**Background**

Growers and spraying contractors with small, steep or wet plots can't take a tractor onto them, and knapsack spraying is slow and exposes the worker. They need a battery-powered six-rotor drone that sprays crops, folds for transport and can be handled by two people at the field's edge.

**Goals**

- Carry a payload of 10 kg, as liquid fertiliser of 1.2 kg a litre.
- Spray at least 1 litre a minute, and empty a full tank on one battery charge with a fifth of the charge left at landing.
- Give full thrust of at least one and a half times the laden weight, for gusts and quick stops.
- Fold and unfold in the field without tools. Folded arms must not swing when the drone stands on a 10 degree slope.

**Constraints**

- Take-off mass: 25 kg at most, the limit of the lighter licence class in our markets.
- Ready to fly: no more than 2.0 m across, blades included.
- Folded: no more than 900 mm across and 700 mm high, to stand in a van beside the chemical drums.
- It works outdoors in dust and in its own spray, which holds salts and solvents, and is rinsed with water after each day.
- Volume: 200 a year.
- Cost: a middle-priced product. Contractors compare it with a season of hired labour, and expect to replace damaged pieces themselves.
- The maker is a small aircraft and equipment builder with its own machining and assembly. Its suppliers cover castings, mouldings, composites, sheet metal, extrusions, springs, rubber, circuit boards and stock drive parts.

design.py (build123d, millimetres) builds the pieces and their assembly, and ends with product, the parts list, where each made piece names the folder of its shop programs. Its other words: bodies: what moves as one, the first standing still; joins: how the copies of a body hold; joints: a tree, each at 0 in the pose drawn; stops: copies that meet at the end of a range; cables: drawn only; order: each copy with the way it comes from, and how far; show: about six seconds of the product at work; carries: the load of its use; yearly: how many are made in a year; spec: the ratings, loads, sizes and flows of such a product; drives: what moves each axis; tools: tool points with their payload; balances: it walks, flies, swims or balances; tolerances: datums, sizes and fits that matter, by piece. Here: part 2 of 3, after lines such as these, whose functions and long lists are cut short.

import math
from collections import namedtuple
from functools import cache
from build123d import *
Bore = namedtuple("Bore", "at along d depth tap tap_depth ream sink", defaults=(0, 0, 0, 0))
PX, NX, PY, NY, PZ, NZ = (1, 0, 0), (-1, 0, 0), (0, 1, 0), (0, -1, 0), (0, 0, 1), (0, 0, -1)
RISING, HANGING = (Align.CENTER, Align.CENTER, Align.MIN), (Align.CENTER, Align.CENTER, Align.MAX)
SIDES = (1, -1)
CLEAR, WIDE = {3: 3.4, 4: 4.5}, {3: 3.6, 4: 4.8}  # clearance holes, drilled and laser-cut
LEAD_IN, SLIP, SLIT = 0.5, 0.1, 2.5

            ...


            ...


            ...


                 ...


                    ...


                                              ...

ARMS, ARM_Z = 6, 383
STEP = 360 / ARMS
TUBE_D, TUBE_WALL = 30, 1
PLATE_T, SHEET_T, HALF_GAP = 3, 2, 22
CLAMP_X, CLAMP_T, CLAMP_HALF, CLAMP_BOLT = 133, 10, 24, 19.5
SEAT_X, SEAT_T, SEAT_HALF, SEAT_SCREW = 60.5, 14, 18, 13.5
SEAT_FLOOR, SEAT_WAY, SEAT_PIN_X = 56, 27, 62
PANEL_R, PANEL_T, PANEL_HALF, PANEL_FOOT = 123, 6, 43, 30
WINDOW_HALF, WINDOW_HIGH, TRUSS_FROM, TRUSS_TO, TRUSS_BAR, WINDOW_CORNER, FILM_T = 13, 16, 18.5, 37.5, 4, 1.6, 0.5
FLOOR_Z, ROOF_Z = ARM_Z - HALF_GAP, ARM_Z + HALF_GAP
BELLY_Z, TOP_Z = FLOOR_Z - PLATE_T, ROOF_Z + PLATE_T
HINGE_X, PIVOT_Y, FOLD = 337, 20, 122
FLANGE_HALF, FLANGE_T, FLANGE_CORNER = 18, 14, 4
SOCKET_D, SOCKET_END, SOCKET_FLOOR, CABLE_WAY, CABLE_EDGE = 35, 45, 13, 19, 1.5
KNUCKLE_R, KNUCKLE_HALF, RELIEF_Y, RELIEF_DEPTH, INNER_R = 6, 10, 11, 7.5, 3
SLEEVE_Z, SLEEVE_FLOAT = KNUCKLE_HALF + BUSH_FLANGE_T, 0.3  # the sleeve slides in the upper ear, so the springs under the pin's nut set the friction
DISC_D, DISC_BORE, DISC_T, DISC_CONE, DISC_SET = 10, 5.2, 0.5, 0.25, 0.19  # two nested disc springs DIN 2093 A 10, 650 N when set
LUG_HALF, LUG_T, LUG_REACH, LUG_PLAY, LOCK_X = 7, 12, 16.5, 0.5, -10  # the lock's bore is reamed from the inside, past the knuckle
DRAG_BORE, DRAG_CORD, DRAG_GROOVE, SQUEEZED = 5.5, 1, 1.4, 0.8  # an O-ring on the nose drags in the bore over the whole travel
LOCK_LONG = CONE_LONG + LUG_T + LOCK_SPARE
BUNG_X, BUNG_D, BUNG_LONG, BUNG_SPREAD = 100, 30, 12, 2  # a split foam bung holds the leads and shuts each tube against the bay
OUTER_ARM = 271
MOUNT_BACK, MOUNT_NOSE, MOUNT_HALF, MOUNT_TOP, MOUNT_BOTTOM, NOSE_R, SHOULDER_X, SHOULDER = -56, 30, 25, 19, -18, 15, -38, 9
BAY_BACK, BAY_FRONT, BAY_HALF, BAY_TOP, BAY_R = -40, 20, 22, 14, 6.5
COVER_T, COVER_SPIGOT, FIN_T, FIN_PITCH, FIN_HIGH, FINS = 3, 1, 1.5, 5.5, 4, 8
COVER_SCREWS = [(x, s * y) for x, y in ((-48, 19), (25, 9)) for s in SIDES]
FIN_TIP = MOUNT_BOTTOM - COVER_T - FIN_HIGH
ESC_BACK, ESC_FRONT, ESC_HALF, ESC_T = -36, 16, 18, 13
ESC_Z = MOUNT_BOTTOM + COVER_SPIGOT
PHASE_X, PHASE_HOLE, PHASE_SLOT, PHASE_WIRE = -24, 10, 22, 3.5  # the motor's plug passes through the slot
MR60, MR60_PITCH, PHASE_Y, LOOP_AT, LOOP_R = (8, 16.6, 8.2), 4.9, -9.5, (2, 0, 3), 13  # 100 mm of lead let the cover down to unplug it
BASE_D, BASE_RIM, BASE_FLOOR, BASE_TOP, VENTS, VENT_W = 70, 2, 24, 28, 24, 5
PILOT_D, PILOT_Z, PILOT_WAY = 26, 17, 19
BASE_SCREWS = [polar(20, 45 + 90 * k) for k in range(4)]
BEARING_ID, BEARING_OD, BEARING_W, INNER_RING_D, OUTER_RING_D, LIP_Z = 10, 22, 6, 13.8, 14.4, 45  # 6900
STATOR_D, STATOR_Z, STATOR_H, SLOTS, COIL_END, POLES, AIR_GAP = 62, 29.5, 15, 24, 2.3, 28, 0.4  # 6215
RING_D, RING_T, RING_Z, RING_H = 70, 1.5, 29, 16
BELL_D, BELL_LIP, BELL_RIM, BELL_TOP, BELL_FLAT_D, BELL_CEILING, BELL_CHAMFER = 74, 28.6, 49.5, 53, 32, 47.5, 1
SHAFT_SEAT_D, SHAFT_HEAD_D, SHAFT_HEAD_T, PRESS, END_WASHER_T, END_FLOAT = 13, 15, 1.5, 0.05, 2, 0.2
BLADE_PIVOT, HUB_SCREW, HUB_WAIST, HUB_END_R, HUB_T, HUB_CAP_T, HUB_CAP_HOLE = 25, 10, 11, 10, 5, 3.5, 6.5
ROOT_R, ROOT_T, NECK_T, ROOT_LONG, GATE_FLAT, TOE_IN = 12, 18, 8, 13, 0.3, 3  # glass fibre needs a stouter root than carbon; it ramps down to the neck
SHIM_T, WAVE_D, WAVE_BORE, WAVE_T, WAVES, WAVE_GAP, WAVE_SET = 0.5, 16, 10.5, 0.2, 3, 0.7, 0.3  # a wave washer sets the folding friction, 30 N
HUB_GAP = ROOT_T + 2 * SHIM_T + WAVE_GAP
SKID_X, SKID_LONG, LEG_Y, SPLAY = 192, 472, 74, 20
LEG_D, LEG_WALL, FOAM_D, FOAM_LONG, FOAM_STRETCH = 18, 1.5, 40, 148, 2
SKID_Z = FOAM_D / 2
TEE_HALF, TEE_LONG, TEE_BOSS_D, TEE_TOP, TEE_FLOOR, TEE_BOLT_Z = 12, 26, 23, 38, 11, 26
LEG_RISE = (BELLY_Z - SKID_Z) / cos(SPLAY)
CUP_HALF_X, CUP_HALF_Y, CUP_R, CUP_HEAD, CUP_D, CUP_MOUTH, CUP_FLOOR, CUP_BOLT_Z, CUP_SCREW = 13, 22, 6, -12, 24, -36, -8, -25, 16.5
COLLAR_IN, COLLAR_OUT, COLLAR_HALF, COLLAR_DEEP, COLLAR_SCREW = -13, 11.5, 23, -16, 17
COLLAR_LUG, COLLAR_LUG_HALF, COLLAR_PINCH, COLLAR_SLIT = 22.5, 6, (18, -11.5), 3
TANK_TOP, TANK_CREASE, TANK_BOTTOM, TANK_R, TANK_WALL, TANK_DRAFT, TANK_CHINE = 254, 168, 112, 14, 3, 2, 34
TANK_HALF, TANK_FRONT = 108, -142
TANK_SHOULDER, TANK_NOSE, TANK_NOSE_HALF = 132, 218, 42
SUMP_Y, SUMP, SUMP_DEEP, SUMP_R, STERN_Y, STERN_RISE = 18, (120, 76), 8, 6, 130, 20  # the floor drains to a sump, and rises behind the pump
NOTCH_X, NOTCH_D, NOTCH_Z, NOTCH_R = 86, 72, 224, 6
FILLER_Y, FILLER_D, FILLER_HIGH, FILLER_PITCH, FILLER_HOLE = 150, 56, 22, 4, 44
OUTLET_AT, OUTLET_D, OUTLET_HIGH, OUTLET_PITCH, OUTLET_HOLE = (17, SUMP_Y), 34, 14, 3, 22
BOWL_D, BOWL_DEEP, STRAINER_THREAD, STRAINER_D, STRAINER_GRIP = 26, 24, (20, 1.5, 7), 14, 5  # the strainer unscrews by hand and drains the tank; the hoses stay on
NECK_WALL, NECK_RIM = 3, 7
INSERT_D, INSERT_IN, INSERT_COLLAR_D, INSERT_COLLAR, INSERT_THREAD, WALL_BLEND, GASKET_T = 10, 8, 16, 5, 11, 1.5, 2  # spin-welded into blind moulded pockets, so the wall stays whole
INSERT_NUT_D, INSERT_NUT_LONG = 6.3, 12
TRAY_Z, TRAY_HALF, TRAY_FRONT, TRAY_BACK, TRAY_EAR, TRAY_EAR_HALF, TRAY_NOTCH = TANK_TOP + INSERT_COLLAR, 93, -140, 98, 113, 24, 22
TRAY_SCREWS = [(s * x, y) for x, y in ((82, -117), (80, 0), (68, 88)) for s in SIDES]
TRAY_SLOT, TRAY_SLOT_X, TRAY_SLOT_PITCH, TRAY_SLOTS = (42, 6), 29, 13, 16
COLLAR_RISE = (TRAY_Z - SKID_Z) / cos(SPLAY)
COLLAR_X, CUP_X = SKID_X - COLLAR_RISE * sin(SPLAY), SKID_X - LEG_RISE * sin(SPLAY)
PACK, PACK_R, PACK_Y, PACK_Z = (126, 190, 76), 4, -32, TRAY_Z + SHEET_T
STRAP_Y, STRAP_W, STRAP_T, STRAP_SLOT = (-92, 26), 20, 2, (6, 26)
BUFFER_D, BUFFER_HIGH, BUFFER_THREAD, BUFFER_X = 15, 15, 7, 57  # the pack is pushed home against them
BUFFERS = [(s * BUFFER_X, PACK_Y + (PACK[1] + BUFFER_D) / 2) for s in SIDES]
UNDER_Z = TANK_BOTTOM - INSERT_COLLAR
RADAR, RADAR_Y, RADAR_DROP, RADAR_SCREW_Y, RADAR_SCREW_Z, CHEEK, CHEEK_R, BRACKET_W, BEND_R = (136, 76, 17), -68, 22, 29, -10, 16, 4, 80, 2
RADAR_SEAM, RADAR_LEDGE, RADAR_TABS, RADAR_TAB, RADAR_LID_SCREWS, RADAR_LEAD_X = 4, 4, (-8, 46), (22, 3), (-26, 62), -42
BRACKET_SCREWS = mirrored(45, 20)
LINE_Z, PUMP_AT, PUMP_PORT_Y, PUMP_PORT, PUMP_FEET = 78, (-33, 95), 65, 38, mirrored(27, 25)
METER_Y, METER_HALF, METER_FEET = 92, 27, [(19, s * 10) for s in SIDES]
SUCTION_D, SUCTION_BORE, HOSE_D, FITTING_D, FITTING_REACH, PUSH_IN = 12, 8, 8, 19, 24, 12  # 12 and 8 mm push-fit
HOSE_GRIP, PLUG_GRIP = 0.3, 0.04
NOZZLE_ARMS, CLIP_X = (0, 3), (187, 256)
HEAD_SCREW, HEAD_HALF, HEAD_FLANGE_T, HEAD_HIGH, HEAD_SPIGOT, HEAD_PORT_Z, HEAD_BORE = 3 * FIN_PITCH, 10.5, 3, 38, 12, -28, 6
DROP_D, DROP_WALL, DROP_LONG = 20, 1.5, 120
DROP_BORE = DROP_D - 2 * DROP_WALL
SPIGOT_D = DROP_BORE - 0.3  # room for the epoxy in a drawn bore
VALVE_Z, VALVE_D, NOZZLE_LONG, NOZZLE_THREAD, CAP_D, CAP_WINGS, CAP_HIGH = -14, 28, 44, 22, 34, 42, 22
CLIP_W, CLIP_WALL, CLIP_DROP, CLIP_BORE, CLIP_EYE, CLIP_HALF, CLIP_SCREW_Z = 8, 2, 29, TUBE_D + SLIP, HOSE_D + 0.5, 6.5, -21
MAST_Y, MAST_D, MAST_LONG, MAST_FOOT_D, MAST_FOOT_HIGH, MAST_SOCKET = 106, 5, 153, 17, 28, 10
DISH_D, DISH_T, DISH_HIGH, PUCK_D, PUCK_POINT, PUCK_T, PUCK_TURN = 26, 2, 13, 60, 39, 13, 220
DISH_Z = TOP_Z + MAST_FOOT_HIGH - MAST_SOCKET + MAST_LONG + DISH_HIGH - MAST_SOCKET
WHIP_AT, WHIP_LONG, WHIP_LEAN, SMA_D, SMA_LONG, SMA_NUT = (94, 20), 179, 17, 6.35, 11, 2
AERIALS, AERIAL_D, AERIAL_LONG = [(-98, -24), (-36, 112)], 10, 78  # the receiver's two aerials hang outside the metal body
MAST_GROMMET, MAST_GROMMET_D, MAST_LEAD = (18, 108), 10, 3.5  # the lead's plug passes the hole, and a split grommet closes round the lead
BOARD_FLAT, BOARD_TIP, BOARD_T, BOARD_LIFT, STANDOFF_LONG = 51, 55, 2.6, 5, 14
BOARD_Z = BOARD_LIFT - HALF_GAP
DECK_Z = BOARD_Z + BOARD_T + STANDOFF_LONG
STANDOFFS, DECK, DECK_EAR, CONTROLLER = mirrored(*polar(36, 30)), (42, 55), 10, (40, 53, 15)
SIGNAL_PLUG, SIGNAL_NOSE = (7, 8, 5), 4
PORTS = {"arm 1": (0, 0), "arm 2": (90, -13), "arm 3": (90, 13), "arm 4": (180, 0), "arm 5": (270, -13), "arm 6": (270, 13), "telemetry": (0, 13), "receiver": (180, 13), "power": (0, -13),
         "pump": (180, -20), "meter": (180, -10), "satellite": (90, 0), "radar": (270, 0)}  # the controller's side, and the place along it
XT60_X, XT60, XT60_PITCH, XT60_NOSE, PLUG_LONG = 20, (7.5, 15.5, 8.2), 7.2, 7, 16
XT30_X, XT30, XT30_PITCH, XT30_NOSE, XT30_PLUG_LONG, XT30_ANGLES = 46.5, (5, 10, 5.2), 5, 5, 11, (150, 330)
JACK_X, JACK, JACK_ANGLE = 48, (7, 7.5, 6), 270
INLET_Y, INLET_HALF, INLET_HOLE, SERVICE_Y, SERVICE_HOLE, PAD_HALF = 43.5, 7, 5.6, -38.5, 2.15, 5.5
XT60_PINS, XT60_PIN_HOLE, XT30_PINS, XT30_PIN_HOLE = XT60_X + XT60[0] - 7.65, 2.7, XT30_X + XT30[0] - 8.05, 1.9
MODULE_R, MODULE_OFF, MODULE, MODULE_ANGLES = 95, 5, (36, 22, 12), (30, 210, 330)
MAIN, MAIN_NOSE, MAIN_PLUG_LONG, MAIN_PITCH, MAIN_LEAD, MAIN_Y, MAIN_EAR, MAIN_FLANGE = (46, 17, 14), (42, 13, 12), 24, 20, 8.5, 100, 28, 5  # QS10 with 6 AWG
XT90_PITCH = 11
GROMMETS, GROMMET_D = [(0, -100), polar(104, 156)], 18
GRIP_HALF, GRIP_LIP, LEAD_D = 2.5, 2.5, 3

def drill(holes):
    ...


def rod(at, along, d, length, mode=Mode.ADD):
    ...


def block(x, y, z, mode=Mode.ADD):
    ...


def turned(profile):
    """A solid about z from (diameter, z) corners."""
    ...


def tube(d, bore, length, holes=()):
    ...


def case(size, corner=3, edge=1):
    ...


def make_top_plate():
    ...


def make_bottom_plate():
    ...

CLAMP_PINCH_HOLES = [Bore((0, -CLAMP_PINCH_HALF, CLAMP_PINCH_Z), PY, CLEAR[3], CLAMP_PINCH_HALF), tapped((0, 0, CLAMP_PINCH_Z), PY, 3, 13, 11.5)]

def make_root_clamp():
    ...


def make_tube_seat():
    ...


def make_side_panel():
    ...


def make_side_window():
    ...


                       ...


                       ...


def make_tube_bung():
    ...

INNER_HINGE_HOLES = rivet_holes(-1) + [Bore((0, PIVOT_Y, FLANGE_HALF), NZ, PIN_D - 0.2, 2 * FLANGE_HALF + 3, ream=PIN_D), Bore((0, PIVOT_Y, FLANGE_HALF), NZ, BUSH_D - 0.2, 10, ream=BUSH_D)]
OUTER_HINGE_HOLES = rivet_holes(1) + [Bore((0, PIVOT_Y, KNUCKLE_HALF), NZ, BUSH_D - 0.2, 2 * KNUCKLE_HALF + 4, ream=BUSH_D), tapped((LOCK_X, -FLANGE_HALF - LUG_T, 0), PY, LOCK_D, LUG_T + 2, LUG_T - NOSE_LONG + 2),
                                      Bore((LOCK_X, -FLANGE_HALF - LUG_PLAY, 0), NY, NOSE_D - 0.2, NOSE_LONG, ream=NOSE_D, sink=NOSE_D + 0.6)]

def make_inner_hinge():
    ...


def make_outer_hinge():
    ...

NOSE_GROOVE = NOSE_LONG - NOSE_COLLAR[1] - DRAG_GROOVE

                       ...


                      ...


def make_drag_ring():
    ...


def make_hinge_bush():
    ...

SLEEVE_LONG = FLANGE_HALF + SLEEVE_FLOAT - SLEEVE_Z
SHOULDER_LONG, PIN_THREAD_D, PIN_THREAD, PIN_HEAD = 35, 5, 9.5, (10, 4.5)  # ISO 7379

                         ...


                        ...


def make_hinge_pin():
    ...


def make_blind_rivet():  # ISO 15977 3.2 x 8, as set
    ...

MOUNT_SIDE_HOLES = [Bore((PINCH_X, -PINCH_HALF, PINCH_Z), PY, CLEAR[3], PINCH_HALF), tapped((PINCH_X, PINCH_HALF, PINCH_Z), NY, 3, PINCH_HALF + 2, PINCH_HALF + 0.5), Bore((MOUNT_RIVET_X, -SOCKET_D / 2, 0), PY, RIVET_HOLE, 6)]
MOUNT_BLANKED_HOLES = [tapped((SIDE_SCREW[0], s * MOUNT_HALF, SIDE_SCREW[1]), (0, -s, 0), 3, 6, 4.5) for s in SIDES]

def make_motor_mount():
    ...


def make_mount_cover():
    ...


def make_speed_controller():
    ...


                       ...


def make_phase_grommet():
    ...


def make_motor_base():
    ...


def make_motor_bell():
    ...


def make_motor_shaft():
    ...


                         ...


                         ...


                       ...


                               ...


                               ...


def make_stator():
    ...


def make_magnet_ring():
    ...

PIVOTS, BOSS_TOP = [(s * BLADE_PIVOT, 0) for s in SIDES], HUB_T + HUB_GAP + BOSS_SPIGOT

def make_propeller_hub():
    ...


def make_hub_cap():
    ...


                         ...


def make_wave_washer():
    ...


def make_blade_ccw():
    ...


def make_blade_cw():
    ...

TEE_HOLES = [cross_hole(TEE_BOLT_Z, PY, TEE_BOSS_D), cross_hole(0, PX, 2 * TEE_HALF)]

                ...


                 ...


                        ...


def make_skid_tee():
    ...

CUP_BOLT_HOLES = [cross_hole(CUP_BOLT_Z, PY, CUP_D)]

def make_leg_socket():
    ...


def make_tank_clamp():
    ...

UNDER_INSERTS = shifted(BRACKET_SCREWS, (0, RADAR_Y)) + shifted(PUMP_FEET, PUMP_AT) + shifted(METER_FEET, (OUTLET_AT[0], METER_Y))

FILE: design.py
TANK_INSERTS = [Bore((x, y, TANK_TOP), NZ, INSERT_D, INSERT_IN) for x, y in TRAY_SCREWS] + [Bore((x, y, TANK_BOTTOM), PZ, INSERT_D, INSERT_IN) for x, y in UNDER_INSERTS]
TANK_OPENINGS = [Bore((0, FILLER_Y, TANK_TOP), NZ, FILLER_HOLE + 2 * NECK_WALL, TANK_WALL + 2), Bore((*OUTLET_AT, TANK_BOTTOM - SUMP_DEEP), PZ, OUTLET_HOLE + NECK_WALL, TANK_WALL + 8)]


def insert_room(wall):
    """An insert's pocket, with the wall that melts round its peg in the mould."""
    with BuildPart() as p:
        Cylinder(INSERT_D / 2 + wall, INSERT_IN + wall, align=RISING)
        fillet(p.edges().group_by(Axis.Z)[-1], 1 + wall)
    return p.part


@cache
def tank_form(inset):
    """The tank as a solid: its outside, or the room that lies inset within it."""
    def ring(z, back):
        turn = math.degrees(math.atan2(TANK_HALF - TANK_NOSE_HALF, TANK_NOSE - TANK_SHOULDER))
        back += TANK_R
        half = [(TANK_HALF - back, TANK_FRONT + back), (TANK_HALF - back, TANK_SHOULDER - back * tan(turn / 2)), (TANK_NOSE_HALF - back * tan(45 - turn / 2), TANK_NOSE - back)]
        return [(s * x, y, z) for x, y in half for s in SIDES]

    top, bottom = TANK_TOP - TANK_R, TANK_BOTTOM + TANK_R
    with BuildPart() as core:
        ConvexPolyhedron(ring(top, (top - TANK_CREASE) * tan(TANK_DRAFT)) + ring(TANK_CREASE, 0) + ring(bottom, (TANK_CREASE - bottom) * tan(TANK_CHINE)))
        split(bisect_by=Plane((0, STERN_Y, bottom), z_dir=(0, -sin(STERN_RISE), cos(STERN_RISE))))
        offset(amount=TANK_R - inset)
    with BuildPart() as sump:  # its walls fall at 45 degrees
        with BuildSketch(Plane.XY.offset(TANK_BOTTOM + TANK_WALL + 1)), Locations((0, SUMP_Y)):
            SlotOverall(*(size + 2 * (TANK_WALL + 1 - inset / cos(45)) for size in SUMP))
        extrude(amount=inset - SUMP_DEEP - TANK_WALL - 1, taper=45)
        fillet(sump.edges().group_by(Axis.Z)[0], SUMP_R - inset)
    with BuildPart() as notch:  # room for a leg and its clamp
        with Locations((NOTCH_X + NOTCH_D / 2, 0, NOTCH_Z - inset)):
            Cone(NOTCH_D / 2 + inset, NOTCH_D / 2 + inset + 2, 40, align=RISING)
        fillet(notch.edges().group_by(Axis.Z)[0], NOTCH_R + inset)
    notches = [Rot(0, 0, a) * Pos(0, s * LEG_Y) * notch.part for a in (0, 180) for s in SIDES]
    with BuildPart() as p:
        add(core.part)
        add(notches, mode=Mode.SUBTRACT)
        fillet(new_edges(core.part, *notches, combined=p.part), NOTCH_R - inset)
        add(sump.part)
        fillet([e for e in p.edges().filter_by_position(Axis.Z, TANK_BOTTOM + inset - SLIP, TANK_BOTTOM + inset + SLIP) if sump.part.distance_to(e) < SLIP], SUMP_R + inset)
        with Locations(*[Plane(h.at, z_dir=h.along) for h in TANK_INSERTS]):
            add(insert_room(inset), mode=Mode.SUBTRACT)
        if inset:
            fillet(p.edges(Select.NEW), WALL_BLEND)
    return p.part


def make_tank():
    with BuildPart() as p:
        add(tank_form(0))
        add(tank_form(TANK_WALL), mode=Mode.SUBTRACT)
        drill(TANK_OPENINGS)
    return p.part


def make_insert_boss():
    with BuildPart() as p:
        Cylinder(INSERT_COLLAR_D / 2, INSERT_COLLAR, align=RISING)
        add(insert_room(0), rotation=(180, 0, 0))
        rod((0, 0, INSERT_COLLAR), NZ, INSERT_NUT_D, INSERT_NUT_LONG, Mode.SUBTRACT)
    return p.part


def make_tank_insert():
    with BuildPart() as p:
        rod((0, 0, INSERT_COLLAR), NZ, INSERT_NUT_D, INSERT_NUT_LONG)
        rod((0, 0, INSERT_COLLAR), NZ, 4, INSERT_THREAD, Mode.SUBTRACT)  # M4
    return p.part


def neck(d, bore, spigot, high):
    """A threaded neck that is spin-welded into the tank's wall."""
    return turned([(bore, -TANK_WALL), (spigot, -TANK_WALL), (spigot, 0), (d + 2 * NECK_RIM, 0), (d + 2 * NECK_RIM, NECK_WALL), (d, NECK_WALL), (d, high), (bore, high)])


def make_filler_neck(): return neck(FILLER_D, FILLER_HOLE, TANK_OPENINGS[0].d, FILLER_HIGH)
def make_outlet_neck(): return neck(OUTLET_D, OUTLET_HOLE, TANK_OPENINGS[1].d, OUTLET_HIGH)


CAP_SKIRT, CAP_WALL, GASKET_GAP = 10, 3, SQUEEZED * GASKET_T


def make_filler_cap():
    with BuildPart() as p:
        add(turned([(FILLER_D, -CAP_SKIRT - 4), (FILLER_D + 8, -CAP_SKIRT - 4), (FILLER_D + 8, 3), (FILLER_D + 4, 5), (20, 5), (18, 9), (2, 9), (2, GASKET_GAP), (FILLER_D, GASKET_GAP)]))
        with Locations((0, 0, -CAP_SKIRT - 4)), PolarLocations(FILLER_D / 2 + 3.5, 12):
            Cylinder(2, CAP_SKIRT + 6, align=RISING)
    return p.part


def make_filler_gasket(): return tube(FILLER_D - 0.5, FILLER_HOLE, GASKET_T)
def make_outlet_gasket(): return tube(OUTLET_D - 0.5, OUTLET_HOLE, GASKET_T)


def push_fit(at, way, reach, d=FITTING_D, hose=SUCTION_D - HOSE_GRIP):
    """The sleeve of a push-fit port, with its seat for the hose."""
    rod(at, way, d, reach)
    rod(Vector(at) + Vector(way) * reach, -Vector(way), hose, PUSH_IN, Mode.SUBTRACT)


OUTLET_DROP, OUTLET_FLOOR = TANK_BOTTOM - SUMP_DEEP - OUTLET_HIGH - LINE_Z, GASKET_T + 2


def make_outlet_cap():
    with BuildPart() as p:
        d = OUTLET_D + 2 * CAP_WALL
        add(turned([(OUTLET_D, CAP_SKIRT), (d, CAP_SKIRT), (d, -OUTLET_FLOOR), (BOWL_D, -OUTLET_FLOOR), (BOWL_D, -BOWL_DEEP), (0, -BOWL_DEEP), (0, -GASKET_GAP), (OUTLET_D, -GASKET_GAP)]))
        push_fit((0, 0, -OUTLET_DROP), PY, FITTING_REACH)
        rod((0, 0, -BOWL_DEEP), PZ, STRAINER_THREAD[0], BOWL_DEEP - OUTLET_FLOOR, Mode.SUBTRACT)
        rod((0, 0, 0), NZ, STRAINER_D + 2 * SLIP, OUTLET_FLOOR, Mode.SUBTRACT)
        rod((0, 0, -OUTLET_DROP), PY, SUCTION_BORE, FITTING_REACH, Mode.SUBTRACT)
    return p.part


def make_strainer():
    (d, _, plug), floor, top = STRAINER_THREAD, BOWL_DEEP - OUTLET_FLOOR, BOWL_DEEP - GASKET_T
    with BuildPart() as p:
        add(turned([(0, -STRAINER_GRIP), (BOWL_D, -STRAINER_GRIP), (BOWL_D, 0), (d, 0), (d, plug), (STRAINER_D, plug), (STRAINER_D, top), (STRAINER_D - 2, top), (STRAINER_D - 2, 0), (0, 0)]))
        with PolarLocations(BOWL_D / 2, 6):
            Cylinder(2, STRAINER_GRIP, align=HANGING)
        with Locations((0, 0, (plug + floor) / 2)), PolarLocations(STRAINER_D / 2, 4, 90):
            Box(5, 6, floor - plug - 3, mode=Mode.SUBTRACT)  # windows of the gauze
    return p.part


def make_flow_meter():
    top = UNDER_Z - LINE_Z
    with BuildPart() as p:
        block((-12, 12), (-14, 14), (-6, top))
        block((0, 25), (-16, 16), (top - 3, top))
        for way in (PY, NY):
            push_fit((0, 0, 0), way, METER_HALF)
        rod((0, -METER_HALF, 0), PY, SUCTION_BORE, 2 * METER_HALF, Mode.SUBTRACT)
        drill([Bore((x, y, top), NZ, CLEAR[4], 3) for x, y in METER_FEET])
    return p.part


SUCTION_LONG = METER_Y - METER_HALF - OUTLET_AT[1] - FITTING_REACH + 2 * PUSH_IN
ELBOW_Y = PUMP_AT[1] + PUMP_PORT_Y
ELBOW_REACH = ELBOW_Y - METER_Y - METER_HALF - SUCTION_LONG + 2 * PUSH_IN
ELBOW_STEM = OUTLET_AT[0] - PUMP_AT[0] - PUMP_PORT + PUSH_IN


def make_suction_hose(): return tube(SUCTION_D, SUCTION_BORE, SUCTION_LONG)


def make_pump_elbow():
    with BuildPart() as p:
        rod((0, 0, 0), NX, SUCTION_D, ELBOW_STEM)
        push_fit((0, 8, 0), NY, ELBOW_REACH + 8)
        rod((0, 0, 0), NX, SUCTION_BORE - 1, ELBOW_STEM, Mode.SUBTRACT)
        rod((0, 4.5, 0), NY, SUCTION_BORE, ELBOW_REACH, Mode.SUBTRACT)
    return p.part


PUMP_BACK, PUMP_HEAD, PUMP_FRONT, PUMP_HALF, PUMP_ROTOR = -35, 38, 88, 22, (30, 30)  # 123 x 76 x 52


def make_pump():
    top = UNDER_Z - LINE_Z
    with BuildPart() as p:
        block((-32, 32), (-31, 31), (top - 3, top))
        block((-10, 10), (-28, 28), (0, top))
        rod((0, PUMP_BACK, 0), PY, 2 * PUMP_HALF, PUMP_HEAD - PUMP_BACK)
        with BuildSketch(Plane.XZ.offset(-PUMP_HEAD)):
            RectangleRounded(2 * PUMP_HALF + 2, 2 * PUMP_HALF + 4, 6)
        extrude(amount=PUMP_HEAD - PUMP_FRONT)
        for way in (PX, NX):
            push_fit((0, PUMP_PORT_Y, 0), way, PUMP_PORT, hose=SUCTION_D - PLUG_GRIP)
        rod((-PUMP_PORT, PUMP_PORT_Y, 0), PX, SUCTION_BORE, 2 * PUMP_PORT, Mode.SUBTRACT)
        rod((0, PUMP_BACK, 0), PY, PUMP_ROTOR[0] + 0.2, PUMP_ROTOR[1] + 0.1, Mode.SUBTRACT)
        drill([Bore((x, y, top), NZ, CLEAR[4], 3) for x, y in PUMP_FEET])
    return p.part


def make_pump_rotor():
    with BuildPart() as p:
        rod((0, PUMP_BACK, 0), PY, *PUMP_ROTOR)
    return p.part


SPLIT_STEM, SPLIT_REACH, SMALL_FITTING_D = 22, 20, 14


def make_hose_tee():
    with BuildPart() as p:
        rod((0, 0, 0), PX, SUCTION_D, SPLIT_STEM)
        for way in (PY, NY):
            push_fit((0, 0, 0), way, SPLIT_REACH, SMALL_FITTING_D, HOSE_D)
        rod((0, 0, 0), PX, 7, SPLIT_STEM, Mode.SUBTRACT)
        rod((0, -SPLIT_REACH, 0), PY, 6, 2 * SPLIT_REACH, Mode.SUBTRACT)
    return p.part


def make_battery_tray():
    with BuildPart() as p:
        with BuildSketch() as outline:
            with Locations((0, TRAY_FRONT)):
                Rectangle(2 * TRAY_HALF, TRAY_BACK - TRAY_FRONT, align=(Align.CENTER, Align.MIN))
            with GridLocations(0, 2 * LEG_Y, 1, 2):
                Rectangle(2 * TRAY_EAR, 2 * TRAY_EAR_HALF)
            fillet(outline.vertices(), 4)
            with Locations(*mirrored(COLLAR_X + TRAY_NOTCH / 2 - 1, LEG_Y)):
                SlotCenterToCenter(TRAY_NOTCH, TRAY_NOTCH, mode=Mode.SUBTRACT)
            with Locations((0, (TRAY_FRONT + TRAY_BACK) / 2)), GridLocations(2 * TRAY_SLOT_X, TRAY_SLOT_PITCH, 2, TRAY_SLOTS):
                SlotOverall(*TRAY_SLOT, mode=Mode.SUBTRACT)
            with Locations(*[(s * (PACK[0] + STRAP_T) / 2, y) for y in STRAP_Y for s in SIDES]):
                SlotOverall(*STRAP_SLOT[::-1], rotation=90, mode=Mode.SUBTRACT)
        extrude(amount=SHEET_T)
        with Locations(*TRAY_SCREWS, *BUFFERS, *(at for s in SIDES for at in mirrored(COLLAR_X, LEG_Y + s * COLLAR_SCREW))):
            Hole(WIDE[4] / 2)
    return p.part


def make_battery():
    with BuildPart() as p:
        Box(*PACK, align=RISING)
        fillet(p.edges(), PACK_R)
    return p.part


def make_pack_buffer():
    with BuildPart() as p:
        Cylinder(BUFFER_D / 2, BUFFER_HIGH, align=RISING)
        Cylinder(4 / 2, BUFFER_THREAD, align=RISING, mode=Mode.SUBTRACT)  # M4
    return p.part


def make_battery_strap():
    with BuildPart() as p:
        with BuildSketch(Plane.XZ), Locations((0, (PACK[2] - SHEET_T) / 2)):
            RectangleRounded(PACK[0] + 2 * STRAP_T, PACK[2] + SHEET_T + 2 * STRAP_T, 3 + STRAP_T)
            RectangleRounded(PACK[0], PACK[2] + SHEET_T, 3, mode=Mode.SUBTRACT)
        extrude(amount=STRAP_W / 2, both=True)
    return p.part


def make_radar_bracket():
    with BuildPart() as p:
        with BuildSketch(Plane.XZ):
            RectangleRounded(RADAR[0] + 2 * SHEET_T, 2 * CHEEK, BEND_R + SHEET_T, align=(Align.CENTER, Align.MAX))
            with Locations((0, -SHEET_T)):
                RectangleRounded(RADAR[0], 2 * CHEEK, BEND_R, align=(Align.CENTER, Align.MAX), mode=Mode.SUBTRACT)
        extrude(amount=BRACKET_W / 2, both=True)
        split(bisect_by=Plane.XY.offset(-CHEEK), keep=Keep.TOP)
        fillet(p.edges().filter_by(Axis.X).group_by(Axis.Z)[0], CHEEK_R)
        with Locations(*BRACKET_SCREWS):
            Hole(WIDE[4] / 2)
        for s in SIDES:
            rod((-RADAR[0], s * RADAR_SCREW_Y, RADAR_SCREW_Z), PX, WIDE[3], 2 * RADAR[0], Mode.SUBTRACT)
    return p.part


RADAR_HOLES = [Bore((x, y, RADAR_DROP + RADAR_SCREW_Z), (-math.copysign(1, x), 0, 0), 3, 8) for x, y in mirrored(RADAR[0] / 2, RADAR_SCREW_Y)]


def make_radar():
    with BuildPart() as p:
        add(case(RADAR, 4, 2))
        with BuildSketch(Plane.XY.offset(RADAR_SEAM)):
            Rectangle(*RADAR[:2])
            RectangleRounded(RADAR[0] - 1.6, RADAR[1] - 1.6, 3.2, mode=Mode.SUBTRACT)
        extrude(amount=1, mode=Mode.SUBTRACT)
        front = -RADAR[1] / 2
        with BuildSketch(Plane.XY.offset(RADAR[2] - 2)), Locations(*[(x, front) for x in RADAR_TABS]):
            RectangleRounded(RADAR_TAB[0], 4 * RADAR_LEDGE, 3)
        extrude(amount=RADAR_TAB[1])
        for x, d, high in (*((x, 5, 1.2) for x in RADAR_LID_SCREWS), (RADAR_LEAD_X, 9, RADAR_LEDGE)):
            rod((x, front, RADAR_DROP + RADAR_SCREW_Z - 2), NY, d, high)
        drill(RADAR_HOLES)
    return p.part


# ---- Nozzles
HEAD_PORT = tapped((0, -HEAD_HALF, HEAD_PORT_Z), PY, 10, 12, 8)  # M10 x 1 push-fit stud
HEAD_WAY = Bore((0, 0, -HEAD_HIGH - HEAD_SPIGOT), PZ, HEAD_BORE, HEAD_HIGH + HEAD_SPIGOT + HEAD_PORT_Z)


def make_nozzle_head():
    with BuildPart() as p:
        with BuildSketch():
            RectangleRounded(2 * HEAD_SCREW + 9, 2 * HEAD_HALF, 4)
        extrude(amount=-HEAD_FLANGE_T)
        with BuildSketch():
            RectangleRounded(2 * HEAD_HALF, 2 * HEAD_HALF, 2)
        extrude(amount=-HEAD_HIGH)
        rod((0, 0, -HEAD_HIGH), NZ, SPIGOT_D, HEAD_SPIGOT)
        chamfer(p.edges().group_by(Axis.Z)[0], LEAD_IN)
        with GridLocations(2 * HEAD_SCREW, 0, 2, 1):
            Hole(CLEAR[3] / 2)
        drill([HEAD_PORT, HEAD_WAY])
    return p.part


STUD_LONG, STUD_THREAD = 17, 6


def make_hose_stud():
    with BuildPart() as p:
        with BuildSketch():
            RegularPolygon(7, 6, major_radius=False)
        extrude(amount=5)
        push_fit((0, 0, 0), PZ, STUD_LONG, SMALL_FITTING_D - 1, HOSE_D)
        Cylinder(5, STUD_THREAD, align=HANGING)
        Hole(HEAD_BORE / 2)
    return p.part


def make_drop_tube(): return tube(DROP_D, DROP_BORE, DROP_LONG)


def make_nozzle_body():
    with BuildPart() as p:
        add(turned([(0, HEAD_SPIGOT), (SPIGOT_D, HEAD_SPIGOT), (SPIGOT_D, 0), (DROP_D + 1, 0), (DROP_D + 1, 10 - NOZZLE_LONG), (NOZZLE_THREAD, 10 - NOZZLE_LONG), (NOZZLE_THREAD, -NOZZLE_LONG), (0, -NOZZLE_LONG)]))
        rod((0, 0, VALVE_Z), NX, 18, 16)
        rod((-15, 0, VALVE_Z), NX, VALVE_D, 10)  # anti-drip valve
        rod((-25, 0, VALVE_Z), NX, 17, 6)
        fillet(p.edges().group_by(Axis.X)[0], 2)
        Hole(HEAD_BORE / 2)
    return p.part


def make_nozzle_cap():
    with BuildPart() as p:
        add(turned([(NOZZLE_THREAD, 12), (CAP_D - 2, 12), (CAP_D, 11), (CAP_D, -3), (CAP_D - 6, 12 - CAP_HIGH), (13, 12 - CAP_HIGH), (11, 6 - CAP_HIGH), (1.2, 6 - CAP_HIGH), (1.2, -8), (HEAD_BORE, -5), (HEAD_BORE, 0), (NOZZLE_THREAD, 0)]))
        with Locations((0, 0, 1)), PolarLocations(CAP_WINGS / 2 - 3, 4, 0):
            Box(6, 4, 15)
        block((-7, 7), (-0.6, 0.6), (6 - CAP_HIGH, 8 - CAP_HIGH), Mode.SUBTRACT)  # flat-fan slit
    return p.part


CLIP_HOLE = Bore((-CLIP_HALF, CLIP_SCREW_Z, CLIP_W / 2), PX, CLEAR[3], 2 * CLIP_HALF + 2)


def make_hose_clip():
    with BuildPart() as p:
        with BuildSketch() as s:
            Circle(TUBE_D / 2 + CLIP_WALL)
            SlotCenterPoint((0, -CLIP_DROP / 2), (0, 0), 2 * CLIP_HALF)
            fillet([v for v in s.vertices() if abs(abs(v.X) - CLIP_HALF) < 0.01 and v.Y > CLIP_SCREW_Z], INNER_R)
            Circle(CLIP_BORE / 2, mode=Mode.SUBTRACT)
            with Locations((0, -CLIP_DROP)):
                Circle(CLIP_EYE / 2, mode=Mode.SUBTRACT)
            Rectangle(SLIT, CLIP_DROP, align=(Align.CENTER, Align.MAX), mode=Mode.SUBTRACT)
        extrude(amount=CLIP_W)
        drill([CLIP_HOLE])
    return p.part


UNION_HALF, COLLET_T = 16, 4


def make_hose_union():
    with BuildPart() as p:
        for way in (PZ, NZ):
            push_fit((0, 0, 0), way, UNION_HALF, SMALL_FITTING_D, HOSE_D)
        Hole(6 / 2)
    return p.part


def make_union_collet(): return tube(SMALL_FITTING_D, HOSE_D, COLLET_T)


# ---- Mast and antennas
FOOT_PROFILE = [(8, MAST_FOOT_HIGH), (MAST_FOOT_D - 3, MAST_FOOT_HIGH - 10), (MAST_FOOT_D, 6), (MAST_FOOT_D, 0)]
FOOT_HOLES = [Bore((0, 0, MAST_FOOT_HIGH), NZ, MAST_D + SLIP, MAST_SOCKET), tapped((0, 0, 0), PZ, 4, 12, 9)]
DISH_PROFILE = [(8, -DISH_HIGH), (8, -7), (14, -DISH_T), (DISH_D, -DISH_T), (DISH_D, 0)]
DISH_HOLE = Bore((0, 0, -DISH_HIGH), PZ, MAST_D + SLIP, MAST_SOCKET)


def make_mast_foot():
    with BuildPart() as p:
        add(turned([(0, MAST_FOOT_HIGH), *FOOT_PROFILE, (0, 0)]))
        drill(FOOT_HOLES)
    return p.part


def make_mast():
    with BuildPart() as p:
        Cylinder(MAST_D / 2, MAST_LONG, align=RISING)
    return p.part


def make_antenna_dish():
    with BuildPart() as p:
        add(turned([(0, -DISH_HIGH), *DISH_PROFILE, (0, 0)]))
        drill([DISH_HOLE])
    return p.part


def make_satellite_antenna():
    with BuildPart() as p:
        with BuildSketch() as s:
            Circle(PUCK_D / 2)
            spread = math.degrees(math.acos(PUCK_D / 2 / PUCK_POINT))
            Polygon((0, 0), polar(PUCK_D / 2, -spread), (PUCK_POINT, 0), polar(PUCK_D / 2, spread), align=None)
            fillet(s.vertices().sort_by(Axis.X)[-1], 8)
        extrude(amount=PUCK_T)
        fillet(p.edges().group_by(Axis.Z)[-1], 6)
    return p.part


def make_antenna_jack():  # SMA bulkhead
    with BuildPart() as p:
        with BuildSketch():
            RegularPolygon(4, 6, major_radius=False)
        extrude(amount=4)
        Cylinder(SMA_D / 2, SMA_LONG, align=HANGING)
    return p.part


def make_jack_nut():
    with BuildPart() as p:
        with BuildSketch():
            RegularPolygon(4, 6, major_radius=False)
            Circle(SMA_D / 2, mode=Mode.SUBTRACT)
        extrude(amount=SMA_NUT)
    return p.part


def make_whip_antenna():
    with BuildPart() as p:
        Cylinder(6.5, 22, align=HANGING)
        with Locations(Pos(0, 0, -18) * Rot(0, -WHIP_LEAN, 0)):
            Cone(2.5, 5.8, WHIP_LONG + 4, align=HANGING)
        Cylinder(SMA_D / 2, 8, align=HANGING, mode=Mode.SUBTRACT)
    return p.part


def make_receiver_aerial():
    with BuildPart() as p:
        Cone(AERIAL_D / 2 - 1, AERIAL_D / 2, AERIAL_LONG, align=HANGING)
        fillet(p.edges().group_by(Axis.Z)[0], 2)
        Cylinder(SMA_D / 2, 8, align=HANGING, mode=Mode.SUBTRACT)
    return p.part


def grommet(hole, bore, lip, barb, squeeze=0.6):
    d = hole + squeeze  # the rubber is squeezed in its hole
    return turned([(bore, -lip), (hole, -lip), (hole + 2 * barb, 0), (d, 0), (d, PLATE_T), (hole + 4, PLATE_T), (hole + 4, PLATE_T + lip), (bore, PLATE_T + lip)])


def make_mast_grommet(): return grommet(MAST_GROMMET_D, MAST_LEAD - 0.2, 1.5, 1, squeeze=1)


def make_cable_grip():
    with BuildPart() as p:
        add(grommet(GROMMET_D, 0, GRIP_LIP, 2))
        with Locations(*mirrored(GRIP_HALF, GRIP_HALF)):
            Hole((LEAD_D - 0.2) / 2)
    return p.part


# ---- Electrics
def make_distribution_board():
    with BuildPart() as p:
        with BuildSketch():
            RegularPolygon(BOARD_FLAT, ARMS, major_radius=False, rotation=STEP / 2)
            RegularPolygon(BOARD_TIP, ARMS, major_radius=False, mode=Mode.INTERSECT)
        extrude(amount=BOARD_T)
        with Locations(*STANDOFFS):
            Hole(3.2 / 2)
        for x, y, d in ((INLET_HALF, INLET_Y, INLET_HOLE), (PAD_HALF, SERVICE_Y, SERVICE_HOLE)):
            with Locations((x, y), (-x, y)):
                Hole(d / 2)
        with PolarLocations(XT60_PINS, ARMS), GridLocations(0, XT60_PITCH, 1, 2):
            Hole(XT60_PIN_HOLE / 2)
        with Locations(*[Rot(0, 0, a) * Pos(XT30_PINS, 0) for a in XT30_ANGLES]), GridLocations(0, XT30_PITCH, 1, 2):
            Hole(XT30_PIN_HOLE / 2)
    return p.part


def keyed_nose(size, length, mode):
    """A plug's nose along x, with two corners cut; the hole for it is a little tighter."""
    rim = 2 if mode == Mode.ADD else 2 + PLUG_GRIP
    with BuildPart() as p:
        with BuildSketch(Plane.YZ) as key, Locations((0, size[2] / 2)):
            Rectangle(size[1] - rim, size[2] - rim)
            chamfer(key.vertices().group_by(Axis.X)[0], 1)
        extrude(amount=length)
    return p.part


def connector(size, length, nose_from, nose, mode):
    with BuildPart() as p:
        Box(length, size[1], size[2], align=(Align.MIN, Align.CENTER, Align.MIN))
        with Locations((nose_from, 0)):
            add(keyed_nose(size, nose, mode), mode=mode)
    return p.part


def make_signal_plug(): return connector(SIGNAL_PLUG, SIGNAL_PLUG[0], -SIGNAL_NOSE, SIGNAL_NOSE, Mode.ADD)
def make_arm_socket(): return connector(XT60, XT60[0], XT60[0], XT60_NOSE, Mode.ADD)  # XT60PW
def make_arm_plug(): return connector(XT60, PLUG_LONG, 0, XT60_NOSE, Mode.SUBTRACT)
def make_small_socket(): return connector(XT30, XT30[0], XT30[0], XT30_NOSE, Mode.ADD)  # XT30PW
def make_small_plug(): return connector(XT30, XT30_PLUG_LONG, 0, XT30_NOSE, Mode.SUBTRACT)
def make_radar_jack(): return connector(JACK, JACK[0], JACK[0], 2, Mode.ADD)  # JST XH


def make_board_spacer(): return tube(6, 3.2, BOARD_LIFT)


def make_standoff():
    with BuildPart() as p:
        with BuildSketch():
            RegularPolygon(2.5, 6, major_radius=False)
            Circle(3 / 2, mode=Mode.SUBTRACT)
        extrude(amount=STANDOFF_LONG)
    return p.part


def make_controller_deck():
    with BuildPart() as p:
        with BuildSketch() as s:  # hardly wider than the controller but for its ears, so that fingers reach the arms' plugs
            Rectangle(*DECK)
            with GridLocations(0, 2 * STANDOFFS[0][1], 1, 2):
                SlotCenterToCenter(2 * STANDOFFS[0][0], DECK_EAR)
            fillet([v for v in s.vertices() if abs(abs(v.X) - DECK[0] / 2) < 0.01], 2)
        extrude(amount=SHEET_T)
        with Locations(*STANDOFFS):
            Hole(WIDE[3] / 2)
    return p.part


def port(side, along): return Rot(0, 0, side) * Pos(CONTROLLER[side // 90 % 2] / 2, along, (CONTROLLER[2] - SIGNAL_PLUG[2]) / 2)


def make_flight_controller():
    with BuildPart() as p:
        add(case(CONTROLLER, 2))
        with Locations(*[port(*at) * Pos(-SIGNAL_NOSE, 0) for at in PORTS.values()]):
            add(keyed_nose(SIGNAL_PLUG, SIGNAL_NOSE, Mode.SUBTRACT), mode=Mode.SUBTRACT)
    return p.part


def make_module(): return case(MODULE)


def main_nose(tight):
    with BuildSketch(Plane.XY) as s:
        Rectangle(MAIN_NOSE[0] - tight, MAIN_NOSE[1] - tight)
        chamfer(s.vertices().group_by(Axis.X)[0], 4)  # its key
    return s.sketch


def make_main_socket():  # QS10 panel type
    with BuildPart() as p:
        with BuildSketch():
            SlotOverall(2 * MAIN_EAR + 8, MAIN[1] + 3)
        extrude(amount=MAIN_FLANGE)
        with BuildSketch():
            RectangleRounded(*MAIN[:2], 1.5)
        extrude(amount=-MAIN[2])
        extrude(Pos(0, 0, -MAIN[2]) * main_nose(PLUG_GRIP), MAIN_NOSE[2], dir=PZ, mode=Mode.SUBTRACT)
        with GridLocations(2 * MAIN_EAR, 0, 2, 1):
            Hole(3 / 2)
    return p.part


def make_main_plug():  # QS10
    with BuildPart() as p:
        with BuildSketch():
            RectangleRounded(*MAIN[:2], 1.5)
        extrude(amount=-MAIN_PLUG_LONG)
        extrude(main_nose(0), MAIN_NOSE[2], dir=PZ)
    return p.part


LEAD_PLUG, RADAR_PLUG, ADAPTER, FUSE_HOLDER = (22, 11, 42), (18, 13, 32), (24, 14, 40), (13, 12, 26)


def make_lead_plug():  # XT90 with its boot
    with BuildPart() as p:
        with BuildSketch():
            RectangleRounded(*LEAD_PLUG[:2], 3)
        extrude(amount=-LEAD_PLUG[2])
        with Locations((0, 0, -LEAD_PLUG[2])), GridLocations(XT90_PITCH, 0, 2, 1):
            Cylinder(2.3, 10, align=RISING, mode=Mode.SUBTRACT)
    return p.part


def pendant(size):
    with BuildPart() as p:
        Box(*size, align=HANGING)
        fillet(p.edges(), 3)
    return p.part


def make_radar_plug(): return pendant(RADAR_PLUG)
def make_radar_adapter(): return pendant(ADAPTER)
def make_fuse_holder(): return pendant(FUSE_HOLDER)

# ---- Fasteners
@cache
def make_screw(d, length, button=False):
    head_d, head_h, key = {(3, False): (5.5, 3, 2.5), (4, False): (7, 4, 3), (3, True): (5.7, 1.65, 2), (4, True): (7.6, 2.2, 2.5)}[d, button]
    with BuildPart() as p:
        with BuildSketch(Plane.XZ):
            with BuildLine():
                rim = 0.15 * head_h if button else 0.9 * head_h
                top = (0.65 * key, head_h) if button else (head_d / 2 - 0.1 * head_h, head_h)
                Polyline(top, (0, head_h), (0, -length), (0.38 * d, -length), (d / 2, 0.12 * d - length), (d / 2, 0), (head_d / 2, 0), (head_d / 2, rim))
                RadiusArc(top, (head_d / 2, rim), 0.55 * head_d) if button else Line(top, (head_d / 2, rim))
            make_face()
        revolve(axis=Axis.Z)
        with BuildSketch(Plane.XY.offset(head_h)):
            RegularPolygon(key / 2, 6, major_radius=False)
        extrude(amount=-0.55 * head_h, mode=Mode.SUBTRACT)
    return p.part


def make_set_screw():
    with BuildPart() as p:
        Cylinder(1.5, 10, align=HANGING)
        with BuildSketch():
            RegularPolygon(0.75, 6, major_radius=False)
        extrude(amount=-2, mode=Mode.SUBTRACT)
    return p.part


@cache
def make_lock_nut(d):
    flats, hexagon, high = {3: (5.5, 2.4, 4), 5: (8, 4.7, 6.2)}[d]
    with BuildPart() as p:
        with BuildSketch():
            RegularPolygon(flats / 2, 6, major_radius=False)
        extrude(amount=hexagon)
        Cylinder(0.47 * flats, high, align=RISING)
        Hole(d / 2)
    return p.part


# ---- Places
def facing(at, way): return Plane(at, z_dir=way).location
def against(hole): return facing(hole.at, -Vector(hole.along))
def beyond(hole, across): return facing(Vector(hole.at) + Vector(hole.along) * across, hole.along)
def each(frames, places): return [f * p for f in frames for p in places]


FLIP, LYING = Rot(180, 0, 0), Rot(0, 90, 0)
BODY = Pos(0, 0, ARM_Z)
STUB = [BODY * Rot(0, 0, STEP * k) for k in range(ARMS)]
PANEL = [s * Rot(0, 0, STEP / 2) * Pos(PANEL_R, 0) for s in STUB]
HINGE = [s * Pos(HINGE_X, 0) for s in STUB]
PIVOT = [h * Pos(0, PIVOT_Y) for h in HINGE]
OUTER = [p * Rot(0, 0, FOLD) * Pos(0, -PIVOT_Y) for p in PIVOT]
LOCK = each(OUTER, [facing((LOCK_X, -FLANGE_HALF - LUG_PLAY, 0), NY)])
MOTOR = [o * Pos(OUTER_ARM, 0) for o in OUTER]
HUB_TURN = math.degrees(math.atan2(MOTOR[0].position.Y, MOTOR[0].position.X)) + 90 - FOLD  # the folded blades point at the centre
ROTOR = [m * Rot(0, 0, HUB_TURN) for m in MOTOR]
BLADE_Z, HUB_CAP_Z = BELL_TOP + HUB_T + SHIM_T + ROOT_T / 2, BELL_TOP + HUB_T + HUB_GAP
BLADE = each(ROTOR, [Pos(s * BLADE_PIVOT, 0, BLADE_Z) * Rot(0, 0, 90 + s * TOE_IN) for s in SIDES])
GEAR = [Rot(0, 0, a) * Pos(SKID_X, 0, SKID_Z) * Rot(0, -SPLAY, 0) for a in (0, 180)]
LEG = each(GEAR, [Pos(0, s * LEG_Y) for s in SIDES])
CUP, COLLAR = each(LEG, [Pos(0, 0, LEG_RISE)]), each(LEG, [Pos(0, 0, COLLAR_RISE)])
OUTWARD = [leg * Rot(0, 0, 90 + 90 * s) for leg, s in zip(LEG, SIDES * 2)]  # the screws' heads face away from the other leg
PINCH = [collar * Pos(COLLAR_PINCH[0], 0, COLLAR_PINCH[1]) * Rot(-90 * s, 0, 0) for collar, s in zip(COLLAR, SIDES * 2)]
LINE = Pos(*OUTLET_AT, LINE_Z)
PUMP, METER, ELBOW = Pos(*PUMP_AT, LINE_Z), Pos(OUTLET_AT[0], METER_Y, LINE_Z), Pos(OUTLET_AT[0], ELBOW_Y, LINE_Z)
SPLIT = PUMP * Pos(PUSH_IN - PUMP_PORT - SPLIT_STEM, PUMP_PORT_Y)
BRACKET = Pos(0, RADAR_Y, UNDER_Z)
HEAD = [MOTOR[k] * Pos(0, 0, FIN_TIP) * Rot(0, 0, turn) for k, turn in zip(NOZZLE_ARMS, (0, 180))]
NOZZLE = [MOTOR[k] * Pos(0, 0, FIN_TIP - HEAD_HIGH - DROP_LONG) * Rot(0, 0, turn) for k, turn in zip(NOZZLE_ARMS, (0, 25))]
CLIP = [STUB[k] * Pos(x, 0) for k, x in zip(NOZZLE_ARMS, CLIP_X)]
BAND = [Pos(c.position) * Plane.YZ.offset(-CLIP_W / 2).location for c in CLIP]
PHASE_PLUG = Pos(ESC_BACK + 1 + MR60[0], PHASE_Y, ESC_Z + ESC_T)
PORT = {name: BODY * Pos(0, 0, DECK_Z + SHEET_T) * port(*at) for name, at in PORTS.items()}
JACKS = [WHIP_AT, *AERIALS]
UNION = [OUTER[NOZZLE_ARMS[0]] * facing((84, -61, -39), (*polar(1, -30), 0)), OUTER[NOZZLE_ARMS[1]] * facing((140, 0, -32), PX)]
MODULES = [BODY * Rot(0, 0, a) * Pos(MODULE_R, off * MODULE_OFF, -HALF_GAP) for a, off in zip(MODULE_ANGLES, (-1, -1, 1))]
OUTLETS = each(STUB, [Pos(XT60_X, 0, BOARD_Z + BOARD_T)])
SMALL_OUTLETS = [BODY * Rot(0, 0, a) * Pos(XT30_X, 0, BOARD_Z + BOARD_T) for a in XT30_ANGLES]
RADAR_OUTLET = BODY * Rot(0, 0, JACK_ANGLE) * Pos(JACK_X, 0, BOARD_Z + BOARD_T)
PUCK = Pos(0, MAST_Y, DISH_Z) * Rot(0, 0, PUCK_TURN)
HANG_Y = -160
SERVICE_PLUG = Pos(36, HANG_Y, 273) * Rot(0, 0, 40)
CHARGE_PLUG = Pos(-76, HANG_Y - 12, 189) * Rot(0, 0, 40) * Rot(0, 58, 0) * Rot(0, 0, 90)
PENDANTS = [Pos(15, HANG_Y, 219) * Rot(0, 12, 0), Pos(15, HANG_Y, 219) * Rot(0, 12, 0) * Pos(0, 0, -RADAR_PLUG[2] - 5), Pos(34, HANG_Y, 190) * Rot(0, -8, 0)]

if __name__ == "__main__":
    def copies(piece, places): return [place * piece for place in places]
    def cap(d, length): return make_screw(d, length)
    def button(d, length): return make_screw(d, length, True)

    assembly = Compound(children=[
        Pos(0, 0, BELLY_Z) * make_bottom_plate(),  # Bottom plate-1
        Pos(0, 0, ROOF_Z) * make_top_plate(),  # Top plate-1
        *copies(make_root_clamp(), each(STUB, [Pos(CLAMP_X, 0)])),  # Root clamp
        *copies(cap(3, 16), each(STUB, [Pos(CLAMP_X, 0) * against(CLAMP_PINCH_HOLES[0])])),  # Root pinch screw
        *copies(cap(3, 55), each(STUB, [Pos(CLAMP_X, s * CLAMP_BOLT, HALF_GAP + PLATE_T) for s in SIDES])),  # Clamp bolt
        *copies(make_lock_nut(3), each(STUB, [Pos(CLAMP_X, s * CLAMP_BOLT, -HALF_GAP - PLATE_T) * FLIP for s in SIDES])),  # Clamp nut
        *copies(make_tube_seat(), each(STUB, [Pos(SEAT_X, 0)])),  # Tube seat
        *copies(make_set_screw(), each(STUB, [Pos(SEAT_PIN_X, 0, HALF_GAP - 0.2)])),  # Tube pin
        *copies(button(3, 8), each(STUB, [Pos(SEAT_X, s * SEAT_SCREW, HALF_GAP + PLATE_T) for s in SIDES]) + each(PANEL, [Pos(0, 0, HALF_GAP + PLATE_T)])),  # Top screw
        *copies(button(3, 8), each(STUB, [Pos(SEAT_X, s * SEAT_SCREW, -HALF_GAP - PLATE_T) * FLIP for s in SIDES]) + each(PANEL, [Pos(0, s * PANEL_FOOT, -HALF_GAP - PLATE_T) * FLIP for s in SIDES])),  # Bottom screw
        *copies(make_side_panel(), PANEL),  # Side panel
        *copies(make_side_window(), each(PANEL, [Plane.YZ.offset(-PANEL_T / 2 - FILM_T).location])),  # Side window
        *copies(make_inner_tube(), each(STUB, [Pos(SEAT_FLOOR, 0) * LYING])),  # Inner tube
        *copies(make_tube_bung(), each(STUB, [Pos(BUNG_X, 0) * LYING])),  # Tube bung
        *copies(make_inner_hinge(), HINGE),  # Inner hinge
        *copies(make_outer_hinge(), OUTER),  # Outer hinge
        *copies(make_hinge_bush(), each(PIVOT, [Pos(0, 0, KNUCKLE_HALF), Pos(0, 0, -KNUCKLE_HALF) * FLIP])),  # Hinge bush
        *copies(make_hinge_sleeve(), each(PIVOT, [Pos(0, 0, SLEEVE_Z)])),  # Hinge sleeve
        *copies(make_hinge_pin(), each(PIVOT, [Pos(0, 0, SLEEVE_Z + SLEEVE_LONG)])),  # Hinge pin
        *copies(make_disc_spring(), each(PIVOT, [Pos(0, 0, -FLANGE_HALF - n * DISC_T) * FLIP for n in range(2)])),  # Disc spring
        *copies(make_lock_nut(PIN_THREAD_D), each(PIVOT, [Pos(0, 0, DISC_SET - FLANGE_HALF - 2 * DISC_T - DISC_CONE) * FLIP])),  # Hinge nut
        *copies(make_lock_screw(), LOCK),  # Lock screw
        *copies(make_lock_knob(), each(LOCK, [Pos(0, 0, LOCK_LONG)])),  # Lock knob
        *copies(make_drag_ring(), each(LOCK, [Pos(0, 0, NOSE_GROOVE + DRAG_GROOVE / 2)])),  # Drag ring
        *copies(make_blind_rivet(), each(HINGE, [against(h) for h in INNER_HINGE_HOLES[:2]])),  # Inner rivet
        *copies(make_blind_rivet(), each(OUTER, [against(h) for h in OUTER_HINGE_HOLES[:2]] + [Pos(OUTER_ARM, 0) * against(MOUNT_SIDE_HOLES[2])])),  # Outer rivet
        *copies(make_outer_tube(), each(OUTER, [Pos(SOCKET_FLOOR, 0) * LYING])),  # Outer tube
        *copies(make_motor_mount(), MOTOR),  # Motor mount
        *copies(cap(3, 12), each(MOTOR, [against(MOUNT_SIDE_HOLES[0])])),  # Mount pinch screw
        *copies(button(3, 4), each(MOTOR, [against(h) for h in MOUNT_BLANKED_HOLES])),  # Side screw
        *copies(make_mount_cover(), each(MOTOR, [Pos(0, 0, MOUNT_BOTTOM)])),  # Mount cover
        *copies(button(3, 8), each(MOTOR, [Pos(x, y, MOUNT_BOTTOM - COVER_T) * FLIP for x, y in COVER_SCREWS])),  # Cover screw
        *copies(make_speed_controller(), each(MOTOR, [Pos(0, 0, ESC_Z)])),  # Speed controller
        *copies(make_motor_base(), MOTOR),  # Motor base
        *copies(cap(3, 10), each(MOTOR, [Pos(x, y, BAY_TOP) * FLIP for x, y in BASE_SCREWS])),  # Motor screw
        *copies(make_phase_grommet(), each(MOTOR, [Pos(PHASE_X, 0, BASE_FLOOR)])),  # Phase grommet
        *copies(make_phase_plug(), each(MOTOR, [PHASE_PLUG])),  # Phase plug
        *copies(make_stator(), each(MOTOR, [Pos(0, 0, STATOR_Z)])),  # Stator
        *copies(make_bearing_outer_ring(), each(MOTOR, [Pos(0, 0, LIP_Z - BEARING_W), Pos(0, 0, PILOT_Z)])),  # Bearing outer ring
        *copies(make_bearing_inner_ring(), each(MOTOR, [Pos(0, 0, LIP_Z - BEARING_W), Pos(0, 0, PILOT_Z)])),  # Bearing inner ring
        *copies(make_outer_spacer(), each(MOTOR, [Pos(0, 0, PILOT_Z + BEARING_W)])),  # Outer spacer
        *copies(make_inner_spacer(), each(MOTOR, [Pos(0, 0, PILOT_Z + BEARING_W)])),  # Inner spacer
        *copies(make_motor_shaft(), ROTOR),  # Motor shaft
        *copies(make_motor_bell(), ROTOR),  # Motor bell
        *copies(make_magnet_ring(), each(ROTOR, [Pos(0, 0, RING_Z)])),  # Magnet ring
        *copies(make_end_washer(), each(ROTOR, [Pos(0, 0, PILOT_Z - END_WASHER_T)])),  # End washer
        *copies(button(4, 10), each(ROTOR, [Pos(0, 0, PILOT_Z - END_WASHER_T) * FLIP])),  # End screw
        *copies(make_propeller_hub(), each(ROTOR, [Pos(0, 0, BELL_TOP)])),  # Propeller hub
        *copies(cap(3, 30), each(ROTOR, [Pos(s * HUB_SCREW, 0, HUB_CAP_Z) for s in SIDES])),  # Hub screw
        *copies(make_hub_cap(), each(ROTOR, [Pos(0, 0, HUB_CAP_Z)])),  # Hub cap
        *copies(make_blade_washer(), each(BLADE, [Pos(0, 0, -ROOT_T / 2 - SHIM_T), Pos(0, 0, ROOT_T / 2)])),  # Blade washer
        *copies(make_wave_washer(), each(BLADE, [Pos(0, 0, ROOT_T / 2 + SHIM_T)])),  # Wave washer
        *copies(button(4, 12), each(ROTOR, [Pos(*at, HUB_CAP_Z + HUB_CAP_T) for at in PIVOTS])),  # Blade screw
        *copies(make_blade_cw(), [b for n, b in enumerate(BLADE) if n // 2 % 2 == 0]),  # Blade CW
        *copies(make_blade_ccw(), [b for n, b in enumerate(BLADE) if n // 2 % 2 == 1]),  # Blade CCW
        *copies(make_leg(), each(LEG, [Pos(0, 0, TEE_FLOOR)])),  # Leg
        *copies(make_skid(), each(GEAR, [Rot(-90, 0, 0) * Pos(0, 0, -SKID_LONG / 2)])),  # Skid
        *copies(make_foam_sleeve(), each(GEAR, [Rot(-90 * s, 0, 0) * Pos(0, 0, SKID_LONG / 2 - FOAM_LONG) for s in SIDES])),  # Foam sleeve
        *copies(make_skid_tee(), LEG),  # Skid tee
        *copies(make_leg_socket(), CUP),  # Leg socket
        *copies(button(3, 30), [p for leg, out in zip(LEG, OUTWARD) for p in (out * against(TEE_HOLES[0]), leg * facing((TEE_HALF, 0, 0), PX), out * Pos(0, 0, LEG_RISE) * against(CUP_BOLT_HOLES[0]))]),  # Gear bolt
        *copies(make_lock_nut(3), [p for leg, out in zip(LEG, OUTWARD) for p in (out * beyond(TEE_HOLES[0], TEE_BOSS_D), leg * against(TEE_HOLES[1]), out * Pos(0, 0, LEG_RISE) * beyond(CUP_BOLT_HOLES[0], CUP_D))]),  # Gear nut
        *copies(button(4, 12), each(CUP, [Rot(0, SPLAY, 0) * Pos(0, s * CUP_SCREW, PLATE_T) for s in SIDES])),  # Leg socket screw
        *copies(make_tank_clamp(), COLLAR),  # Tank clamp
        *copies(cap(3, 20), each(PINCH, [Pos(0, 0, COLLAR_LUG_HALF)])),  # Tank pinch screw
        *copies(make_lock_nut(3), each(PINCH, [Pos(0, 0, -COLLAR_LUG_HALF) * FLIP])),  # Tank pinch nut
        *copies(button(4, 12), each(COLLAR, [Rot(0, SPLAY, 0) * Pos(0, s * COLLAR_SCREW, SHEET_T) for s in SIDES])),  # Tank clamp screw
        Pos(0, 0, TRAY_Z) * make_battery_tray(),  # Battery tray-1
        Pos(0, 0, 0) * make_tank(),  # Tank-1
        *copies(make_insert_boss(), [against(h) for h in TANK_INSERTS]),  # Insert boss
        *copies(make_tank_insert(), [against(h) for h in TANK_INSERTS]),  # Tank insert
        *copies(button(4, 12), [Pos(x, y, PACK_Z) for x, y in TRAY_SCREWS]),  # Tray screw
        *copies(button(4, 12), [Pos(x, y, UNDER_Z - (SHEET_T if n < len(BRACKET_SCREWS) else 3)) * FLIP for n, (x, y) in enumerate(UNDER_INSERTS)]),  # Under screw
        against(TANK_OPENINGS[0]) * make_filler_neck(),  # Filler neck-1
        against(TANK_OPENINGS[1]) * make_outlet_neck(),  # Outlet neck-1
        Pos(0, FILLER_Y, TANK_TOP + FILLER_HIGH) * make_filler_cap(),  # Filler cap-1
        Pos(0, FILLER_Y, TANK_TOP + FILLER_HIGH) * make_filler_gasket(),  # Filler gasket-1
        LINE * Pos(0, 0, OUTLET_DROP) * make_outlet_cap(),  # Outlet cap-1
        LINE * Pos(0, 0, OUTLET_DROP - BOWL_DEEP) * make_strainer(),  # Strainer-1
        LINE * Pos(0, 0, OUTLET_DROP - GASKET_T) * make_outlet_gasket(),  # Outlet gasket-1
        *copies(make_suction_hose(), [LINE * facing((0, FITTING_REACH - PUSH_IN, 0), PY), METER * facing((0, METER_HALF - PUSH_IN, 0), PY)]),  # Suction hose
        METER * make_flow_meter(),  # Flow meter-1
        ELBOW * make_pump_elbow(),  # Pump elbow-1
        PUMP * make_pump(),  # Pump-1
        PUMP * make_pump_rotor(),  # Pump rotor-1
        SPLIT * make_hose_tee(),  # Hose tee-1
        BRACKET * make_radar_bracket(),  # Radar bracket-1
        BRACKET * Pos(0, 0, -RADAR_DROP) * make_radar(),  # Radar-1
        *copies(cap(3, 8), [BRACKET * Pos(0, 0, -RADAR_DROP) * against(h) * Pos(0, 0, SHEET_T) for h in RADAR_HOLES]),  # Radar screw
        Pos(0, PACK_Y, PACK_Z) * make_battery(),  # Battery-1
        *copies(make_battery_strap(), [Pos(0, y, PACK_Z) for y in STRAP_Y]),  # Battery strap
        *copies(make_pack_buffer(), [Pos(x, y, PACK_Z) for x, y in BUFFERS]),  # Pack buffer
        *copies(button(4, 8), [Pos(x, y, TRAY_Z) * FLIP for x, y in BUFFERS]),  # Buffer screw
